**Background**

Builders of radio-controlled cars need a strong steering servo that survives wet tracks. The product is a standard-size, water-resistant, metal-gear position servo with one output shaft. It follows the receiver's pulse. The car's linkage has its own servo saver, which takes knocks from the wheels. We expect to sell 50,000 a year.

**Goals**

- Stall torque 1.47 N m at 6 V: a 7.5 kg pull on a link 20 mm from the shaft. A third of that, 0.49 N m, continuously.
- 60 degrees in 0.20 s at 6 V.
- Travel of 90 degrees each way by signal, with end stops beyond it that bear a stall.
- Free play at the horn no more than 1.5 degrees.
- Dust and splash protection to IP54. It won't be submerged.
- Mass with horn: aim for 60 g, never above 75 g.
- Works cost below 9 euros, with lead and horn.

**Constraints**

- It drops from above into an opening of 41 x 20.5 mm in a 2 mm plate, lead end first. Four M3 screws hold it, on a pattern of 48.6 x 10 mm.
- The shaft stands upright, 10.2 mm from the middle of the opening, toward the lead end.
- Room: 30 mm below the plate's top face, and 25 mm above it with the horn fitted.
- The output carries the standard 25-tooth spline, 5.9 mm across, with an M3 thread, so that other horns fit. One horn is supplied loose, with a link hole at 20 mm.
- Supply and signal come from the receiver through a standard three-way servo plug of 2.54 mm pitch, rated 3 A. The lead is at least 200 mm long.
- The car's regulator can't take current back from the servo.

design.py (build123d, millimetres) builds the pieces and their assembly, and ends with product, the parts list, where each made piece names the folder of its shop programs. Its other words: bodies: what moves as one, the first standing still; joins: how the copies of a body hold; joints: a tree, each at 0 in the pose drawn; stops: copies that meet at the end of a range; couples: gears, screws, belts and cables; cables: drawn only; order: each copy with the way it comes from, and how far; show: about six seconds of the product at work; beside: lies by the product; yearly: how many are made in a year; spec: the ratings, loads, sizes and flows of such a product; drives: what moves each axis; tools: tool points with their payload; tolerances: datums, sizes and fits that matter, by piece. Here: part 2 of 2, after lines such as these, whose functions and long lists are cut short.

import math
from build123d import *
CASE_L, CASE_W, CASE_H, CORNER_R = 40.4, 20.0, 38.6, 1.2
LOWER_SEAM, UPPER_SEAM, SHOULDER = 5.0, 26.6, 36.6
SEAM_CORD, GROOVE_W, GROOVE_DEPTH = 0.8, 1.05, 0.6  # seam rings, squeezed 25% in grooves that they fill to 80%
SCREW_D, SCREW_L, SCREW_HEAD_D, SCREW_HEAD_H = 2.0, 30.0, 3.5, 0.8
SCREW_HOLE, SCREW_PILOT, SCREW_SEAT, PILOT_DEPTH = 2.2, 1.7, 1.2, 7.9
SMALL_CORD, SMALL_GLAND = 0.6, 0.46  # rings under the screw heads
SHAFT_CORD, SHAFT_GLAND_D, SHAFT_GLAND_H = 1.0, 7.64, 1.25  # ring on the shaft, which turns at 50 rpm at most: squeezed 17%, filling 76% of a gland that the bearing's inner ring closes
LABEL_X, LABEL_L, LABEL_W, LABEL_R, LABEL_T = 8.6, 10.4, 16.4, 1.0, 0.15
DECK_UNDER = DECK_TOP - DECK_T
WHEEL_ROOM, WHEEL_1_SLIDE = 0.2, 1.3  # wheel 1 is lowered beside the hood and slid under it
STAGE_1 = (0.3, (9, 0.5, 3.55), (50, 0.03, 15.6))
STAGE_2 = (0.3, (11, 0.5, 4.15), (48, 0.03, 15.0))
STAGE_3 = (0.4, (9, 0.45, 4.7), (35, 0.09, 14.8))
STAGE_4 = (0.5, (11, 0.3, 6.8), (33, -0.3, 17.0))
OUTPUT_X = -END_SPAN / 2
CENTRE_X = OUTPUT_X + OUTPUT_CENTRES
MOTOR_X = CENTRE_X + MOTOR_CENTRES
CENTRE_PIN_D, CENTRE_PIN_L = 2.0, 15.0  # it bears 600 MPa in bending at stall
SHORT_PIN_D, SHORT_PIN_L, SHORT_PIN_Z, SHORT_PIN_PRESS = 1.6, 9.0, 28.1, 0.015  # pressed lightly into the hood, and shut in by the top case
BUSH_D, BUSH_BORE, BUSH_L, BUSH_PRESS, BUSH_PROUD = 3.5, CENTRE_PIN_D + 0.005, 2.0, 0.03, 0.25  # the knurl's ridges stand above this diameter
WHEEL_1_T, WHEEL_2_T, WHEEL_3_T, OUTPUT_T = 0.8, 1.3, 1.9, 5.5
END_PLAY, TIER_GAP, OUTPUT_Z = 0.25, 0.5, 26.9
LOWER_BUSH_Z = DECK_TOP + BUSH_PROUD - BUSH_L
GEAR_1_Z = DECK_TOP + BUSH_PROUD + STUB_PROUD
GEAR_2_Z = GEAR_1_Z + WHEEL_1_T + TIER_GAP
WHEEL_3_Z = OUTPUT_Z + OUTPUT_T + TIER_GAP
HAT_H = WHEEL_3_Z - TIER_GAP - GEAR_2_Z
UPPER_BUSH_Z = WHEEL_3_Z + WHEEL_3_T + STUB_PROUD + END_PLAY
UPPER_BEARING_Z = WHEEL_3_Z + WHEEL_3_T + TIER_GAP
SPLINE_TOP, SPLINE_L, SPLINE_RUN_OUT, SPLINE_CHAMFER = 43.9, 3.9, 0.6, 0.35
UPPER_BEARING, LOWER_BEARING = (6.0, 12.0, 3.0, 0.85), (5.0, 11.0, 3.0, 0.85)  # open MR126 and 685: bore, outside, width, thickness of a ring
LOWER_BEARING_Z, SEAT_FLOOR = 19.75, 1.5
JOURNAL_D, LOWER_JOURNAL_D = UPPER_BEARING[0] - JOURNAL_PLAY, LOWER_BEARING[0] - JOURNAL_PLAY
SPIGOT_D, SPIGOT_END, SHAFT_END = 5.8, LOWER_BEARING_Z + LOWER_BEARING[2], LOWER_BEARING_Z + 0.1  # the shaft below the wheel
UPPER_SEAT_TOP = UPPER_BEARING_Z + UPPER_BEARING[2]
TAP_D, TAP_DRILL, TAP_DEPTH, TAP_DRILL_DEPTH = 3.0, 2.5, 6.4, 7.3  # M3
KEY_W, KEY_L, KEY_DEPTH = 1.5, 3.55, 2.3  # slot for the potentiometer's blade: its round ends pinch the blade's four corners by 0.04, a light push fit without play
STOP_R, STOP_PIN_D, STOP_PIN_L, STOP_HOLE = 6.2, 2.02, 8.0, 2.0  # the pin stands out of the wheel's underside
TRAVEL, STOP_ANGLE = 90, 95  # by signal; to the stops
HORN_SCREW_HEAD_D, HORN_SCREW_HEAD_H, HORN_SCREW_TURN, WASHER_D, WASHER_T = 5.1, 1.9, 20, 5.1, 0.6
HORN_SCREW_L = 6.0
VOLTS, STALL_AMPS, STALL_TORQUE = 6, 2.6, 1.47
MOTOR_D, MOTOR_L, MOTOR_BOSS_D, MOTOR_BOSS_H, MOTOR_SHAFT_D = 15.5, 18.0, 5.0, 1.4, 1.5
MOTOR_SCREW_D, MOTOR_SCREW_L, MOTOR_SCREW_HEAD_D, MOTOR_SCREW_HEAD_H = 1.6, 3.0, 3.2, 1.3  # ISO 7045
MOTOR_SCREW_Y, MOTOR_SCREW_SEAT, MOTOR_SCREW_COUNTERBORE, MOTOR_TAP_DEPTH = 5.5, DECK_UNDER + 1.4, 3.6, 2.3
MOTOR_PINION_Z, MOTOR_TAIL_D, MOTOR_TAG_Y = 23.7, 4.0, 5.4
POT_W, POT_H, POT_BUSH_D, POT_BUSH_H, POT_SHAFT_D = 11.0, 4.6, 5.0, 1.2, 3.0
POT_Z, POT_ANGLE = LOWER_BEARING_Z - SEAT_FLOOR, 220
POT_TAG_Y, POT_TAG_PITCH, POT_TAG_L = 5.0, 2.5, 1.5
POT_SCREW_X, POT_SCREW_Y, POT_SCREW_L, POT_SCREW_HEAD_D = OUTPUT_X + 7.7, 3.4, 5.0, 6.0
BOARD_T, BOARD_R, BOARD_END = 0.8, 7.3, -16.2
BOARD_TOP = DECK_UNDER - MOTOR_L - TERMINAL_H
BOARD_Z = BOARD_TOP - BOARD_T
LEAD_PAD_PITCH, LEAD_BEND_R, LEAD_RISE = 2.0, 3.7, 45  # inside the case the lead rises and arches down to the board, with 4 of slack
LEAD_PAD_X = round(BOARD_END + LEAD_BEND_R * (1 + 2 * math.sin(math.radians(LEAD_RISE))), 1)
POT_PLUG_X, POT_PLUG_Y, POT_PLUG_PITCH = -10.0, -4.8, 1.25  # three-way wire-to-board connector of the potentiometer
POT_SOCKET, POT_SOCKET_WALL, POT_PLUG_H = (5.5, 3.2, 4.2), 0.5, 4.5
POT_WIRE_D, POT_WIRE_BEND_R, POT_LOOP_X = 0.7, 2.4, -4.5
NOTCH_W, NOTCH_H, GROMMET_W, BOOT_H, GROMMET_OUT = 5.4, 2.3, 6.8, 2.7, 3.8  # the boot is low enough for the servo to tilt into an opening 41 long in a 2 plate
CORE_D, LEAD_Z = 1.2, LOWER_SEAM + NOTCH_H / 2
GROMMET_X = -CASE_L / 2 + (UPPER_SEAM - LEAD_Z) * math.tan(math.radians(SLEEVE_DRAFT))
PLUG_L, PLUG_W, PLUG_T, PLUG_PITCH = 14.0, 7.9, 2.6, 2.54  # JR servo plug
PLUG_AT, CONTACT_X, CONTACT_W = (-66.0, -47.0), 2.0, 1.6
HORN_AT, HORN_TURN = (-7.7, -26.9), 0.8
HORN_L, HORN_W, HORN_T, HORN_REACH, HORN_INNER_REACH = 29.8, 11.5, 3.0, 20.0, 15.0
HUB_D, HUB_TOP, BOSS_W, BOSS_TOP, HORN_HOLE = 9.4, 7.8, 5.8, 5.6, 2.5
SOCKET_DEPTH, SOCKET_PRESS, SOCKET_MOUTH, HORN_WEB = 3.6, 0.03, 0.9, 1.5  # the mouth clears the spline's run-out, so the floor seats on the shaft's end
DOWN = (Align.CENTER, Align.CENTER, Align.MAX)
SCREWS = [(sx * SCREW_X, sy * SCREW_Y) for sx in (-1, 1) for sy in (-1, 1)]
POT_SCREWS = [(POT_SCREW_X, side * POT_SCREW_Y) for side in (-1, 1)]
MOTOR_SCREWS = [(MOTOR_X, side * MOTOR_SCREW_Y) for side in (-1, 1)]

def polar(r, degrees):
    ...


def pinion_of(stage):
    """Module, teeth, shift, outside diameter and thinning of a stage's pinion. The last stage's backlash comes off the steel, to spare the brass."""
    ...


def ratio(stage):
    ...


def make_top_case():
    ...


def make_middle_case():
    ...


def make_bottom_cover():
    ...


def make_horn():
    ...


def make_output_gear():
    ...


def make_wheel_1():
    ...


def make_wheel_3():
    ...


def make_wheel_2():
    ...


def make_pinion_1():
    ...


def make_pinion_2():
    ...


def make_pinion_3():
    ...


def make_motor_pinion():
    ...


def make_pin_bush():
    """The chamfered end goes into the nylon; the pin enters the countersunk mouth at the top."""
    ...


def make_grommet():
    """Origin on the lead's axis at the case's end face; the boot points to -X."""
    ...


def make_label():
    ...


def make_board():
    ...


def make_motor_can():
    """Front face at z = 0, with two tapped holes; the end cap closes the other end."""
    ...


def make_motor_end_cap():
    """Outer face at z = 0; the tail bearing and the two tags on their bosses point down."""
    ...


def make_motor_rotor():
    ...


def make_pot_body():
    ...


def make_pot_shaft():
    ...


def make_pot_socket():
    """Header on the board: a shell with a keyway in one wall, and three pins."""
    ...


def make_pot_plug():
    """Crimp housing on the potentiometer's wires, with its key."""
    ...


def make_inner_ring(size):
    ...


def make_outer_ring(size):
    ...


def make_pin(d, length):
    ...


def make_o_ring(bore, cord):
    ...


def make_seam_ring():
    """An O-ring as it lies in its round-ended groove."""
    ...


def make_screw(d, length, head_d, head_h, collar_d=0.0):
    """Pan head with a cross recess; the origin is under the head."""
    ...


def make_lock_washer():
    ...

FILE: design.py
def make_plug_shell():
    """JR servo plug: the lead enters at x = 0, and two bevelled edges key it."""
    with BuildPart() as shell:
        Box(PLUG_L, PLUG_W, PLUG_T, align=(Align.MIN, Align.CENTER, Align.MIN))
        chamfer(shell.edges().filter_by(Axis.X).group_by(Axis.Z)[-1], 0.55)
        with BuildSketch(Plane.YZ):
            with Locations((0, PLUG_T / 2)), GridLocations(PLUG_PITCH, 0, 3, 1):
                Rectangle(CONTACT_W, CONTACT_W)
        extrude(amount=PLUG_L - 1, mode=Mode.SUBTRACT)
        with BuildSketch(Plane.YZ):
            with Locations((0, PLUG_T / 2)), GridLocations(PLUG_PITCH, 0, 3, 1):
                Rectangle(0.9, 0.9)
        extrude(amount=PLUG_L, mode=Mode.SUBTRACT)
        with Locations((PLUG_L - 5, 0, PLUG_T)), GridLocations(0, PLUG_PITCH, 1, 3):
            Box(3, 1.2, PLUG_T / 2, align=DOWN, mode=Mode.SUBTRACT)
    return shell.part


def make_plug_contact():
    """Crimp socket for a 0.64 square pin."""
    length = PLUG_L - CONTACT_X - 1
    with BuildPart() as contact:
        Box(length, CONTACT_W, CONTACT_W, align=(Align.MIN, Align.CENTER, Align.CENTER))
        with Locations((length, 0, 0)):
            Box(6, 0.7, 0.7, align=(Align.MAX, Align.CENTER, Align.CENTER), mode=Mode.SUBTRACT)
    return contact.part


GEAR_1_TURN = 180 / pinion_of(STAGE_2)[1]  # half a tooth, to mesh
MOTOR_TURN = -GEAR_1_TURN * ratio(STAGE_1)

if __name__ == "__main__":
    bush, seam_ring, contact = make_pin_bush(), make_seam_ring(), make_plug_contact()
    case_screw = make_screw(SCREW_D, SCREW_L, SCREW_HEAD_D, SCREW_HEAD_H)
    pot_screw = make_screw(SCREW_D, POT_SCREW_L, SCREW_HEAD_D, 1.4, POT_SCREW_HEAD_D)
    motor_screw = make_screw(MOTOR_SCREW_D, MOTOR_SCREW_L, MOTOR_SCREW_HEAD_D, MOTOR_SCREW_HEAD_H)
    screw_ring = make_o_ring(SCREW_D - 0.2, SMALL_CORD)
    assembly = Compound(children=[
        Location((0, 0, 0)) * make_middle_case(),  # Middle case-1
        Location((0, 0, 0)) * make_top_case(),  # Top case-1
        Location((0, 0, 0)) * make_bottom_cover(),  # Bottom cover-1
        Location((LABEL_X, 0, CASE_H - LABEL_T)) * make_label(),  # Label-1
        Location((OUTPUT_X, 0, OUTPUT_Z)) * make_output_gear(),  # Output gear-1
        Location((OUTPUT_X - STOP_R, 0, OUTPUT_Z + OUTPUT_T - STOP_PIN_L)) * make_pin(STOP_PIN_D, STOP_PIN_L),  # Stop pin-1
        Location((OUTPUT_X, 0, SPLINE_TOP)) * make_lock_washer(),  # Lock washer-1
        Location((OUTPUT_X, 0, SPLINE_TOP + WASHER_T), (0, 0, HORN_SCREW_TURN)) * make_screw(TAP_D, HORN_SCREW_L, HORN_SCREW_HEAD_D, HORN_SCREW_HEAD_H),  # Horn screw-1
        Location((OUTPUT_X, 0, UPPER_BEARING_Z)) * make_inner_ring(UPPER_BEARING),  # Upper bearing inner ring-1
        Location((OUTPUT_X, 0, UPPER_BEARING_Z)) * make_outer_ring(UPPER_BEARING),  # Upper bearing outer ring-1
        Location((OUTPUT_X, 0, LOWER_BEARING_Z)) * make_inner_ring(LOWER_BEARING),  # Lower bearing inner ring-1
        Location((OUTPUT_X, 0, LOWER_BEARING_Z)) * make_outer_ring(LOWER_BEARING),  # Lower bearing outer ring-1
        Location((OUTPUT_X, 0, UPPER_SEAT_TOP + SHAFT_GLAND_H - SHAFT_CORD / 2)) * make_o_ring((JOURNAL_D + SHAFT_GLAND_D) / 2 - SHAFT_CORD, SHAFT_CORD),  # Shaft ring-1
        Location((CENTRE_X, 0, WHEEL_3_Z)) * make_wheel_3(),  # Wheel 3-1
        Location((CENTRE_X, 0, WHEEL_3_Z), (180, 0, 0)) * make_pinion_3(),  # Pinion 3-1
        Location((MOTOR_X, 0, GEAR_2_Z)) * make_wheel_2(),  # Wheel 2-1
        Location((MOTOR_X, 0, GEAR_2_Z + HAT_H)) * make_pinion_2(),  # Pinion 2-1
        Location((CENTRE_X, 0, GEAR_1_Z), (0, 0, GEAR_1_TURN)) * make_wheel_1(),  # Wheel 1-1
        Location((CENTRE_X, 0, GEAR_1_Z + WHEEL_1_T), (0, 0, GEAR_1_TURN)) * make_pinion_1(),  # Pinion 1-1
        Location((CENTRE_X, 0, LOWER_BUSH_Z)) * bush,  # Pin bush-1
        Location((CENTRE_X, 0, UPPER_BUSH_Z + BUSH_L), (180, 0, 0)) * bush,  # Pin bush-2
        Location((CENTRE_X, 0, LOWER_BUSH_Z)) * make_pin(CENTRE_PIN_D, CENTRE_PIN_L),  # Centre pin-1
        Location((MOTOR_X, 0, SHORT_PIN_Z)) * make_pin(SHORT_PIN_D, SHORT_PIN_L),  # Short pin-1
        Location((MOTOR_X, 0, DECK_UNDER)) * make_motor_can(),  # Motor can-1
        Location((MOTOR_X, 0, DECK_UNDER - MOTOR_L)) * make_motor_end_cap(),  # Motor end cap-1
        Location((MOTOR_X, 0, DECK_UNDER)) * make_motor_rotor(),  # Motor rotor-1
        Location((MOTOR_X, 0, MOTOR_PINION_Z), (0, 0, MOTOR_TURN)) * make_motor_pinion(),  # Motor pinion-1
        *[Location((x, y, MOTOR_SCREW_SEAT)) * motor_screw for x, y in MOTOR_SCREWS],  # Motor screw
        Location((OUTPUT_X, 0, POT_Z)) * make_pot_body(),  # Potentiometer body-1
        Location((OUTPUT_X, 0, POT_Z)) * make_pot_shaft(),  # Potentiometer shaft-1
        *[Location((x, y, POT_Z - POT_H), (180, 0, 0)) * pot_screw for x, y in POT_SCREWS],  # Potentiometer screw
        Location((0, 0, BOARD_Z)) * make_board(),  # Board-1
        Location((POT_PLUG_X, POT_PLUG_Y, BOARD_TOP)) * make_pot_socket(),  # Potentiometer socket-1
        Location((POT_PLUG_X, POT_PLUG_Y, BOARD_TOP + 2 * POT_SOCKET_WALL)) * make_pot_plug(),  # Potentiometer plug-1
        Location((GROMMET_X, 0, LEAD_Z)) * make_grommet(),  # Grommet-1
        *[Location((0, 0, z - GROOVE_DEPTH / 2)) * seam_ring for z in (LOWER_SEAM, UPPER_SEAM)],  # Seam ring
        *[Location((x, y, SCREW_SEAT + SMALL_CORD / 2 + 0.1)) * screw_ring for x, y in SCREWS],  # Screw ring
        *[Location((x, y, SCREW_SEAT), (180, 0, 0)) * case_screw for x, y in SCREWS],  # Case screw
        Location((*PLUG_AT, 0)) * make_plug_shell(),  # Plug shell-1
        *[Location((PLUG_AT[0] + CONTACT_X, PLUG_AT[1] + k * PLUG_PITCH, PLUG_T / 2)) * contact for k in (-1, 0, 1)],  # Plug contact
        Location((*HORN_AT, 0), (0, 0, HORN_TURN)) * make_horn(),  # Horn-1
    ])

NYLON, BRASS, GEAR_BRASS, STEEL = "PA6-GF30", "brass C360", "brass CW617N", "case-hardening steel 16MnCr5"
CASE_FINISH = "#2e2e30 plastic"
MOTOR = "brushed DC motor 15.5 x 18, nylon end cap, knurled shaft, 6 V, 14500 rpm, 9 mN m and 2.6 A stalled, anticlockwise seen on the shaft with plus on its marked tag"
POT = f"potentiometer 5k linear, 11 mm square, {POT_ANGLE} degrees, wiper toward the red wire anticlockwise seen on the shaft"
POT_PLUG = "wire-to-board connector, three ways at 1.25, keyed, 1 A"
PLUG = "JR servo plug for supply and signal, 6 V 3 A, three crimp sockets at 2.54"
UPPER_NAME, LOWER_NAME = "ball bearing MR126 6 x 12 x 3", "ball bearing 685 5 x 11 x 3"
Z = [0, 0, 1]
ABOVE, BELOW = [0, 0, 1], [0, 0, -1]
FLOOR = CORE_D / 2
LINK_Z = SPLINE_TOP - SOCKET_DEPTH + HUB_TOP  # top of the fitted horn
# The lead as it lies outside the case, about 250 long: place of its orange core, heading and roll of the flat
LEAD_WAY = [(-31, -1.4, 5.9, 186, 18), (-45, -3.0, 4.4, 185, 26), (-64, -2.1, 3.2, 171, 26), (-80, 2.4, 2.5, 162, 24), (-104, 7, FLOOR, 175, 0), (-134, 2, FLOOR, 210, 0),
            (-149, -20, FLOOR, 270, 0), (-134, -42, FLOOR, 335, 0), (-105, PLUG_AT[1] + CORE_D, PLUG_T / 2, 360, 0)]


def copies(piece, count):
    return [f"{piece}-{k + 1}" for k in range(count)]


def lead_core(side, colour):
    """One core of the flat lead, from its hole in the board through the grommet to its socket in the plug."""
    y = side * CORE_D
    run, lift = polar(LEAD_BEND_R, 90 - LEAD_RISE)
    crest = LEAD_Z + 2 * (LEAD_BEND_R - lift)
    inside = [[[LEAD_PAD_X, side * LEAD_PAD_PITCH, BOARD_TOP], ABOVE], [[LEAD_PAD_X, side * LEAD_PAD_PITCH, crest - LEAD_BEND_R], ABOVE],
              [[LEAD_PAD_X - LEAD_BEND_R, side * (CORE_D + LEAD_PAD_PITCH) / 2, crest], [-1, -side * 0.1, 0]], [[BOARD_END + run, y, (LEAD_Z + crest) / 2], [-lift, 0, -run]],
              [[BOARD_END, y, LEAD_Z], [-1, 0, 0]], [[GROMMET_X - GROMMET_OUT, y, LEAD_Z], [-1, 0, 0]]]
    outside = []
    for *orange, heading, roll in LEAD_WAY:
        across, drop = polar(y + CORE_D, roll)
        outside.append([list(Vector(orange) + Vector(*polar(across, heading - 90), -drop)), [*polar(1, heading), 0]])
    plug = [[[PLUG_AT[0] + x, PLUG_AT[1] - side * PLUG_PITCH, PLUG_T / 2], [1, 0, 0]] for x in (-1, CONTACT_X)]
    return {"d": CORE_D, "finish": colour, "through": [["case", *point] for point in inside + outside + plug]}


def pot_wire(side, colour):
    """From a tag of the potentiometer to its plug: about 29 long and laid in a loop, so that it reaches the board while that is still outside the case."""
    tag, plug = POT_Z - POT_H - POT_TAG_L, BOARD_TOP + 2 * POT_SOCKET_WALL + POT_PLUG_H
    x, end, spread = OUTPUT_X + side * POT_TAG_PITCH, POT_PLUG_X + side * POT_PLUG_PITCH, side * (POT_WIRE_D + 0.1)
    low, high, loop_r = tag - POT_WIRE_BEND_R, plug + POT_WIRE_BEND_R, (POT_TAG_Y - POT_PLUG_Y) / 2
    way = [[[x, POT_TAG_Y, tag], BELOW], [[x + POT_WIRE_BEND_R, POT_TAG_Y + spread, low], [1, 0, 0]], [[POT_LOOP_X, POT_TAG_Y + spread, low], [1, 0, 0]],
           [[POT_LOOP_X + loop_r + spread, POT_TAG_Y - loop_r, (low + high) / 2], [0, -1, 0]],
           [[POT_LOOP_X, POT_PLUG_Y - spread, high], [-1, 0, 0]], [[end + POT_WIRE_BEND_R, POT_PLUG_Y - spread, high], [-1, 0, 0]], [[end, POT_PLUG_Y, plug], BELOW]]
    return {"d": POT_WIRE_D, "finish": colour, "through": [["case", *point] for point in way]}


product = {
    "name": "Metal-gear RC servo, 15 kg cm, water resistant",
    "yearly": 50000,
    "pieces": {
        "Top case": {"folder": "top_case", "material": NYLON, "finish": CASE_FINISH},
        "Middle case": {"folder": "middle_case", "material": NYLON, "finish": CASE_FINISH},
        "Bottom cover": {"folder": "bottom_cover", "material": NYLON, "finish": CASE_FINISH},
        "Horn": {"folder": "horn", "material": NYLON, "finish": "black plastic"},
        # The bar of the output gear and of wheel 2 is drawn to R430, which yields at 220 MPa or more
        "Output gear": {"folder": "output_gear", "material": GEAR_BRASS, "finish": "brass"},
        "Wheel 3": {"folder": "wheel_3", "material": STEEL, "finish": "blackened steel"},
        "Wheel 2": {"folder": "wheel_2", "material": GEAR_BRASS, "finish": "brass"},
        "Wheel 1": {"folder": "wheel_1", "material": BRASS, "finish": "brass"},
        "Pinion 1": {"folder": "pinion_1", "material": STEEL, "finish": "blackened steel"},
        "Pinion 2": {"folder": "pinion_2", "material": STEEL, "finish": "blackened steel"},
        "Pinion 3": {"folder": "pinion_3", "material": STEEL, "finish": "blackened steel"},
        "Motor pinion": {"folder": "motor_pinion", "material": BRASS, "finish": "brass"},
        "Pin bush": {"folder": "pin_bush", "material": BRASS, "finish": "brass"},
        "Grommet": {"folder": "grommet", "material": "rubber NBR", "finish": "black rubber"},
        "Label": {"folder": "label", "material": "PET", "finish": "#dcdfe2 plastic"},
        "Board": {"folder": "board", "material": "FR4", "finish": "green plastic"},
        "Motor can": {"bought": MOTOR, "material": "steel", "finish": "zinc steel", "grams": 11.3,
                      "threads": [{"male": False, "d": MOTOR_SCREW_D, "pitch": 0.35, "from": [0, y, 0], "to": [0, y, -MOTOR_TAP_DEPTH]} for _, y in MOTOR_SCREWS]},
        "Motor end cap": {"bought": MOTOR, "material": "PA6", "finish": "white plastic", "grams": 0.4},
        "Motor rotor": {"bought": MOTOR, "material": "steel", "finish": "steel", "grams": 4.5},
        "Motor screw": {"bought": "ISO7045 M1.6x3"},
        "Potentiometer body": {"bought": POT, "material": "PBT-GF30", "finish": "#1f7a5a plastic", "grams": 1.0},
        "Potentiometer shaft": {"bought": POT, "material": "acetal (POM)", "finish": "black plastic", "grams": 0.2},
        "Potentiometer socket": {"bought": POT_PLUG + ", header", "material": "PA6", "finish": "white plastic", "grams": 0.08},
        "Potentiometer plug": {"bought": POT_PLUG + ", crimp housing", "material": "PA6", "finish": "white plastic", "grams": 0.06},
        "Upper bearing inner ring": {"bought": UPPER_NAME, "material": "bearing steel 100Cr6", "finish": "steel", "grams": 0.4},
        "Upper bearing outer ring": {"bought": UPPER_NAME, "material": "bearing steel 100Cr6", "finish": "steel", "grams": 0.85},
        "Lower bearing inner ring": {"bought": LOWER_NAME, "material": "bearing steel 100Cr6", "finish": "steel", "grams": 0.35},
        "Lower bearing outer ring": {"bought": LOWER_NAME, "material": "bearing steel 100Cr6", "finish": "steel", "grams": 0.75},
        "Centre pin": {"bought": "hardened and ground pin 2 x 15", "material": "bearing steel 100Cr6", "finish": "steel"},
        "Short pin": {"bought": "hardened and ground pin 1.6 x 9", "material": "bearing steel 100Cr6", "finish": "steel"},
        "Stop pin": {"bought": "hardened and ground oversize dowel pin 2.02 x 8", "material": "bearing steel 100Cr6", "finish": "steel"},
        "Horn screw": {"bought": "pan head screw M3 x 6, cross recess, nickel plated", "material": "steel", "finish": "chrome",
                       "threads": [{"male": True, "d": TAP_D, "pitch": 0.5, "from": [0, 0, 0], "to": [0, 0, -HORN_SCREW_L]}]},
        "Lock washer": {"bought": "split lock washer for M3, light series GB 859, nickel plated", "material": "spring steel", "finish": "steel"},
        "Case screw": {"bought": "thread-forming low pan head screw 2 x 30, plain shank, nickel plated", "material": "steel", "finish": "zinc steel",
                       "threads": [{"male": True, "d": SCREW_D, "pitch": -0.6, "from": [0, 0, 8 - SCREW_L], "to": [0, 0, -SCREW_L]}]},
        "Potentiometer screw": {"bought": "thread-forming collar head screw 2 x 5, nickel plated", "material": "steel", "finish": "zinc steel",
                                "threads": [{"male": True, "d": SCREW_D, "pitch": -0.6, "from": [0, 0, 0], "to": [0, 0, -POT_SCREW_L]}]},
        "Seam ring": {"bought": "O-ring NBR, cord 0.8, bore 29, laid in the groove", "material": "rubber NBR", "finish": "black rubber"},
        "Shaft ring": {"bought": "O-ring 6 x 1 NBR, greased", "material": "rubber NBR", "finish": "black rubber"},
        "Screw ring": {"bought": "O-ring 1.8 x 0.6 NBR", "material": "rubber NBR", "finish": "black rubber"},
        "Plug shell": {"bought": PLUG, "material": "PA6", "finish": "black plastic", "grams": 0.25},
        "Plug contact": {"bought": PLUG, "material": "phosphor bronze", "finish": "brass", "grams": 0.07},
    },
    "tolerances": {"Output gear": {"features": [{"at": [0, side * KEY_W / 2, SHAFT_END - OUTPUT_Z + KEY_DEPTH / 2], "place": 0.015} for side in (-1, 1)]}},
    "bodies": {
        "case": ["Middle case-1"],
        "output": ["Output gear-1", "Stop pin-1", "Lock washer-1", "Horn screw-1", "Upper bearing inner ring-1", "Lower bearing inner ring-1", "Potentiometer shaft-1"],
        "gear 3": ["Wheel 3-1", "Pinion 3-1"],
        "gear 2": ["Wheel 2-1", "Pinion 2-1"],
        "gear 1": ["Wheel 1-1", "Pinion 1-1"],
        "rotor": ["Motor rotor-1", "Motor pinion-1"],
    },
    "joins": [
        *[[f"Pinion {k}-1", f"Wheel {k}-1", "press"] for k in (1, 2, 3)],
        ["Motor pinion-1", "Motor rotor-1", "press"],
        ["Stop pin-1", "Output gear-1", "press"],
        ["Pin bush-1", "Middle case-1", "press"],
        ["Pin bush-2", "Top case-1", "press"],
        ["Short pin-1", "Middle case-1", "press"],
        ["Lower bearing outer ring-1", "Middle case-1", "press"],
        ["Upper bearing outer ring-1", "Top case-1", "press"],
        ["Board-1", "Motor end cap-1", "solder"],
        ["Potentiometer socket-1", "Board-1", "solder"],
        ["Potentiometer plug-1", "Potentiometer socket-1", "press"],
        ["Grommet-1", "Board-1", "clamp"],
        ["Label-1", "Top case-1", "glue"],
    ],
    "joints": [
        {"name": "output", "type": "hinge", "on": "case", "moves": "output", "at": [OUTPUT_X, 0, UPPER_BEARING_Z], "axis": Z, "range": [-STOP_ANGLE, STOP_ANGLE]},
        {"name": "gear 3", "type": "hinge", "on": "case", "moves": "gear 3", "at": [CENTRE_X, 0, WHEEL_3_Z], "axis": Z},
        {"name": "gear 2", "type": "hinge", "on": "case", "moves": "gear 2", "at": [MOTOR_X, 0, GEAR_2_Z + HAT_H], "axis": Z},
        {"name": "gear 1", "type": "hinge", "on": "case", "moves": "gear 1", "at": [CENTRE_X, 0, GEAR_1_Z + WHEEL_1_T], "axis": Z},
        {"name": "rotor", "type": "hinge", "on": "case", "moves": "rotor", "at": [MOTOR_X, 0, DECK_UNDER], "axis": Z},
    ],
    "stops": [{"joint": "output", "at": side * STOP_ANGLE, "between": ["Stop pin-1", "Middle case-1"]} for side in (-1, 1)],
    # Backlash at the output is 0.4 degrees in the teeth, and about 1 with the play on the pins and in the bearings
    "couples": [
        {"follows": "gear 3", "drive": "output", "ratio": -ratio(STAGE_4), "between": ["Pinion 3-1", "Output gear-1"]},
        {"follows": "gear 2", "drive": "gear 3", "ratio": -ratio(STAGE_3), "between": ["Pinion 2-1", "Wheel 3-1"]},
        {"follows": "gear 1", "drive": "gear 2", "ratio": -ratio(STAGE_2), "between": ["Pinion 1-1", "Wheel 2-1"]},
        {"follows": "rotor", "drive": "gear 1", "ratio": -ratio(STAGE_1), "between": ["Motor pinion-1", "Wheel 1-1"]},
    ],

    # Behind lead and bridge the motor stalls at 2.4 A and 8.2 mN m; x 282.8 x 0.9 a stage gives 1.52 N m. 14500 rpm gives 308 degrees a second, less the train's drag
    "drives": [{"joint": "output", "by": ["Motor can-1", "Motor rotor-1"], "rated": 0.49, "peak": STALL_TORQUE, "speed": 300, "brake": False}],
    "tools": [{"on": "Output gear-1", "at": [OUTPUT_X, -HORN_REACH, LINK_Z], "payload_kg": 7.5}],
    # Supply: 6 V from the receiver on the red and brown cores, 0.2 A running and 2.4 A stalled; the plug bears 3 A. The car's regulator limits a short.
    # Logic: 4 V, 10 mA, from the board's regulator U2. The orange core brings the pulse to the controller U1.
    # Motor: its two tags are soldered into the board, on the bridge Q1 to Q4. The driver U3 gives each leg one signal, R4 to R7, D1 and D2 make the leg break before it makes, and at rest the bridge brakes the motor.
    # Potentiometer: 4 V, wiper and ground on three wires and a keyed plug, to U1.
    # U1 is programmed before the board is varnished; it closes the position loop, keeps the motor's braking energy out of the supply and cuts the drive back after a lasting stall.
    # There is no holding brake or stop button: cutting the supply stops the drive. No cable crosses the joint.
    "cables": [
        lead_core(-1, "#f59a1e plastic"), lead_core(0, "#d8402a plastic"), lead_core(1, "#5a3420 plastic"),
        pot_wire(-1, "black plastic"), pot_wire(0, "yellow plastic"), pot_wire(1, "red plastic"),
    ],
    "order": [
        {"put": ["Middle case-1"]},
        {"put": ["Pin bush-1"], "from": ABOVE, "travel": 10},
        {"put": ["Lower bearing inner ring-1", "Lower bearing outer ring-1"], "from": ABOVE, "travel": 12},
        {"put": ["Potentiometer body-1", "Potentiometer shaft-1"], "from": BELOW, "travel": 20},
        {"put": copies("Potentiometer screw", 2), "from": BELOW, "travel": 16},
        # The lead, bonded in its grommet, is soldered to the board on the bench. The potentiometer's wires hang out of the case, and are plugged in at its mouth
        {"group": "motor", "steps": [{"put": ["Motor can-1", "Motor end cap-1", "Motor rotor-1"]}, {"put": ["Motor pinion-1"], "from": ABOVE, "travel": 5},
                                     {"put": ["Board-1"], "from": BELOW, "travel": 6}, {"put": ["Potentiometer socket-1"], "from": ABOVE, "travel": 6},
                                     {"put": ["Grommet-1"], "from": [-1, 0, 0], "travel": 4}, {"put": ["Potentiometer plug-1"], "from": ABOVE, "travel": 6}]},
        {"put": ["@motor"], "from": BELOW, "travel": 21},
        {"put": copies("Motor screw", 2), "from": ABOVE, "travel": 12},
        {"group": "gear 1", "steps": [{"put": ["Wheel 1-1"]}, {"put": ["Pinion 1-1"], "from": ABOVE, "travel": 4}]},
        {"put": ["@gear 1"], "path": [[0, 0, 0.3], [-WHEEL_1_SLIDE, 0, 0], [0, 0, 10]]},
        {"put": ["Centre pin-1", "Short pin-1"], "from": ABOVE, "travel": 12},
        {"group": "gear 2", "steps": [{"put": ["Wheel 2-1"]}, {"put": ["Pinion 2-1"], "from": ABOVE, "travel": 4}]},
        {"put": ["@gear 2"], "from": ABOVE, "travel": 14},
        {"group": "output", "steps": [{"put": ["Output gear-1"]}, {"put": ["Stop pin-1"], "from": BELOW, "travel": 16}]},
        {"put": ["@output"], "from": ABOVE, "travel": 20},
        {"group": "gear 3", "steps": [{"put": ["Wheel 3-1"]}, {"put": ["Pinion 3-1"], "from": BELOW, "travel": 5}]},
        {"put": ["@gear 3"], "from": ABOVE, "travel": 18},
        {"put": ["Seam ring-2"], "from": ABOVE, "travel": 20},
        {"group": "top", "steps": [{"put": ["Top case-1"]}, {"put": ["Pin bush-2", "Shaft ring-1"], "from": BELOW, "travel": 14},
                                   {"put": ["Upper bearing inner ring-1", "Upper bearing outer ring-1"], "from": BELOW, "travel": 14}]},
        {"put": ["@top"], "from": ABOVE, "travel": 20},
        {"group": "bottom", "steps": [{"put": ["Bottom cover-1"]}, {"put": ["Seam ring-1"], "from": ABOVE, "travel": 4}, {"put": copies("Screw ring", 4), "from": BELOW, "travel": 5}]},
        {"put": ["@bottom"], "from": BELOW, "travel": 8},
        {"put": copies("Case screw", 4), "from": BELOW, "travel": 34},
        {"put": ["Label-1", "Lock washer-1"], "from": ABOVE, "travel": 8},
        {"put": ["Horn screw-1"], "from": ABOVE, "travel": 8},
        {"put": ["Plug shell-1", *copies("Plug contact", 3)], "from": ABOVE, "travel": 5},
        {"put": ["Horn-1"], "from": ABOVE, "travel": 10},
    ],
    "show": [{"move": {"output": angle}, "seconds": seconds} for angle, seconds in ((45, 0.8), (-45, 1.2), (TRAVEL, 1.4), (-TRAVEL, 1.8), (0, 1))],
    "beside": ["Horn-1"],
    "spec": {"grams": 60, "volts": VOLTS, "watts": VOLTS * STALL_AMPS, "ip": 54,
             "work": [{"drive": "rotor", "by": "motor", "out": "output", "travel": 2 * TRAVEL, "newtons": 1000 * STALL_TORQUE, "rated": 9}],
             "loads": [{"joint": "output", "newton_metres": STALL_TORQUE},
                       {"on": "Output gear-1", "newtons": 1000 * STALL_TORQUE / HORN_REACH, "way": [0, 1, 0], "at": [OUTPUT_X, 0, LINK_Z]}]},
}
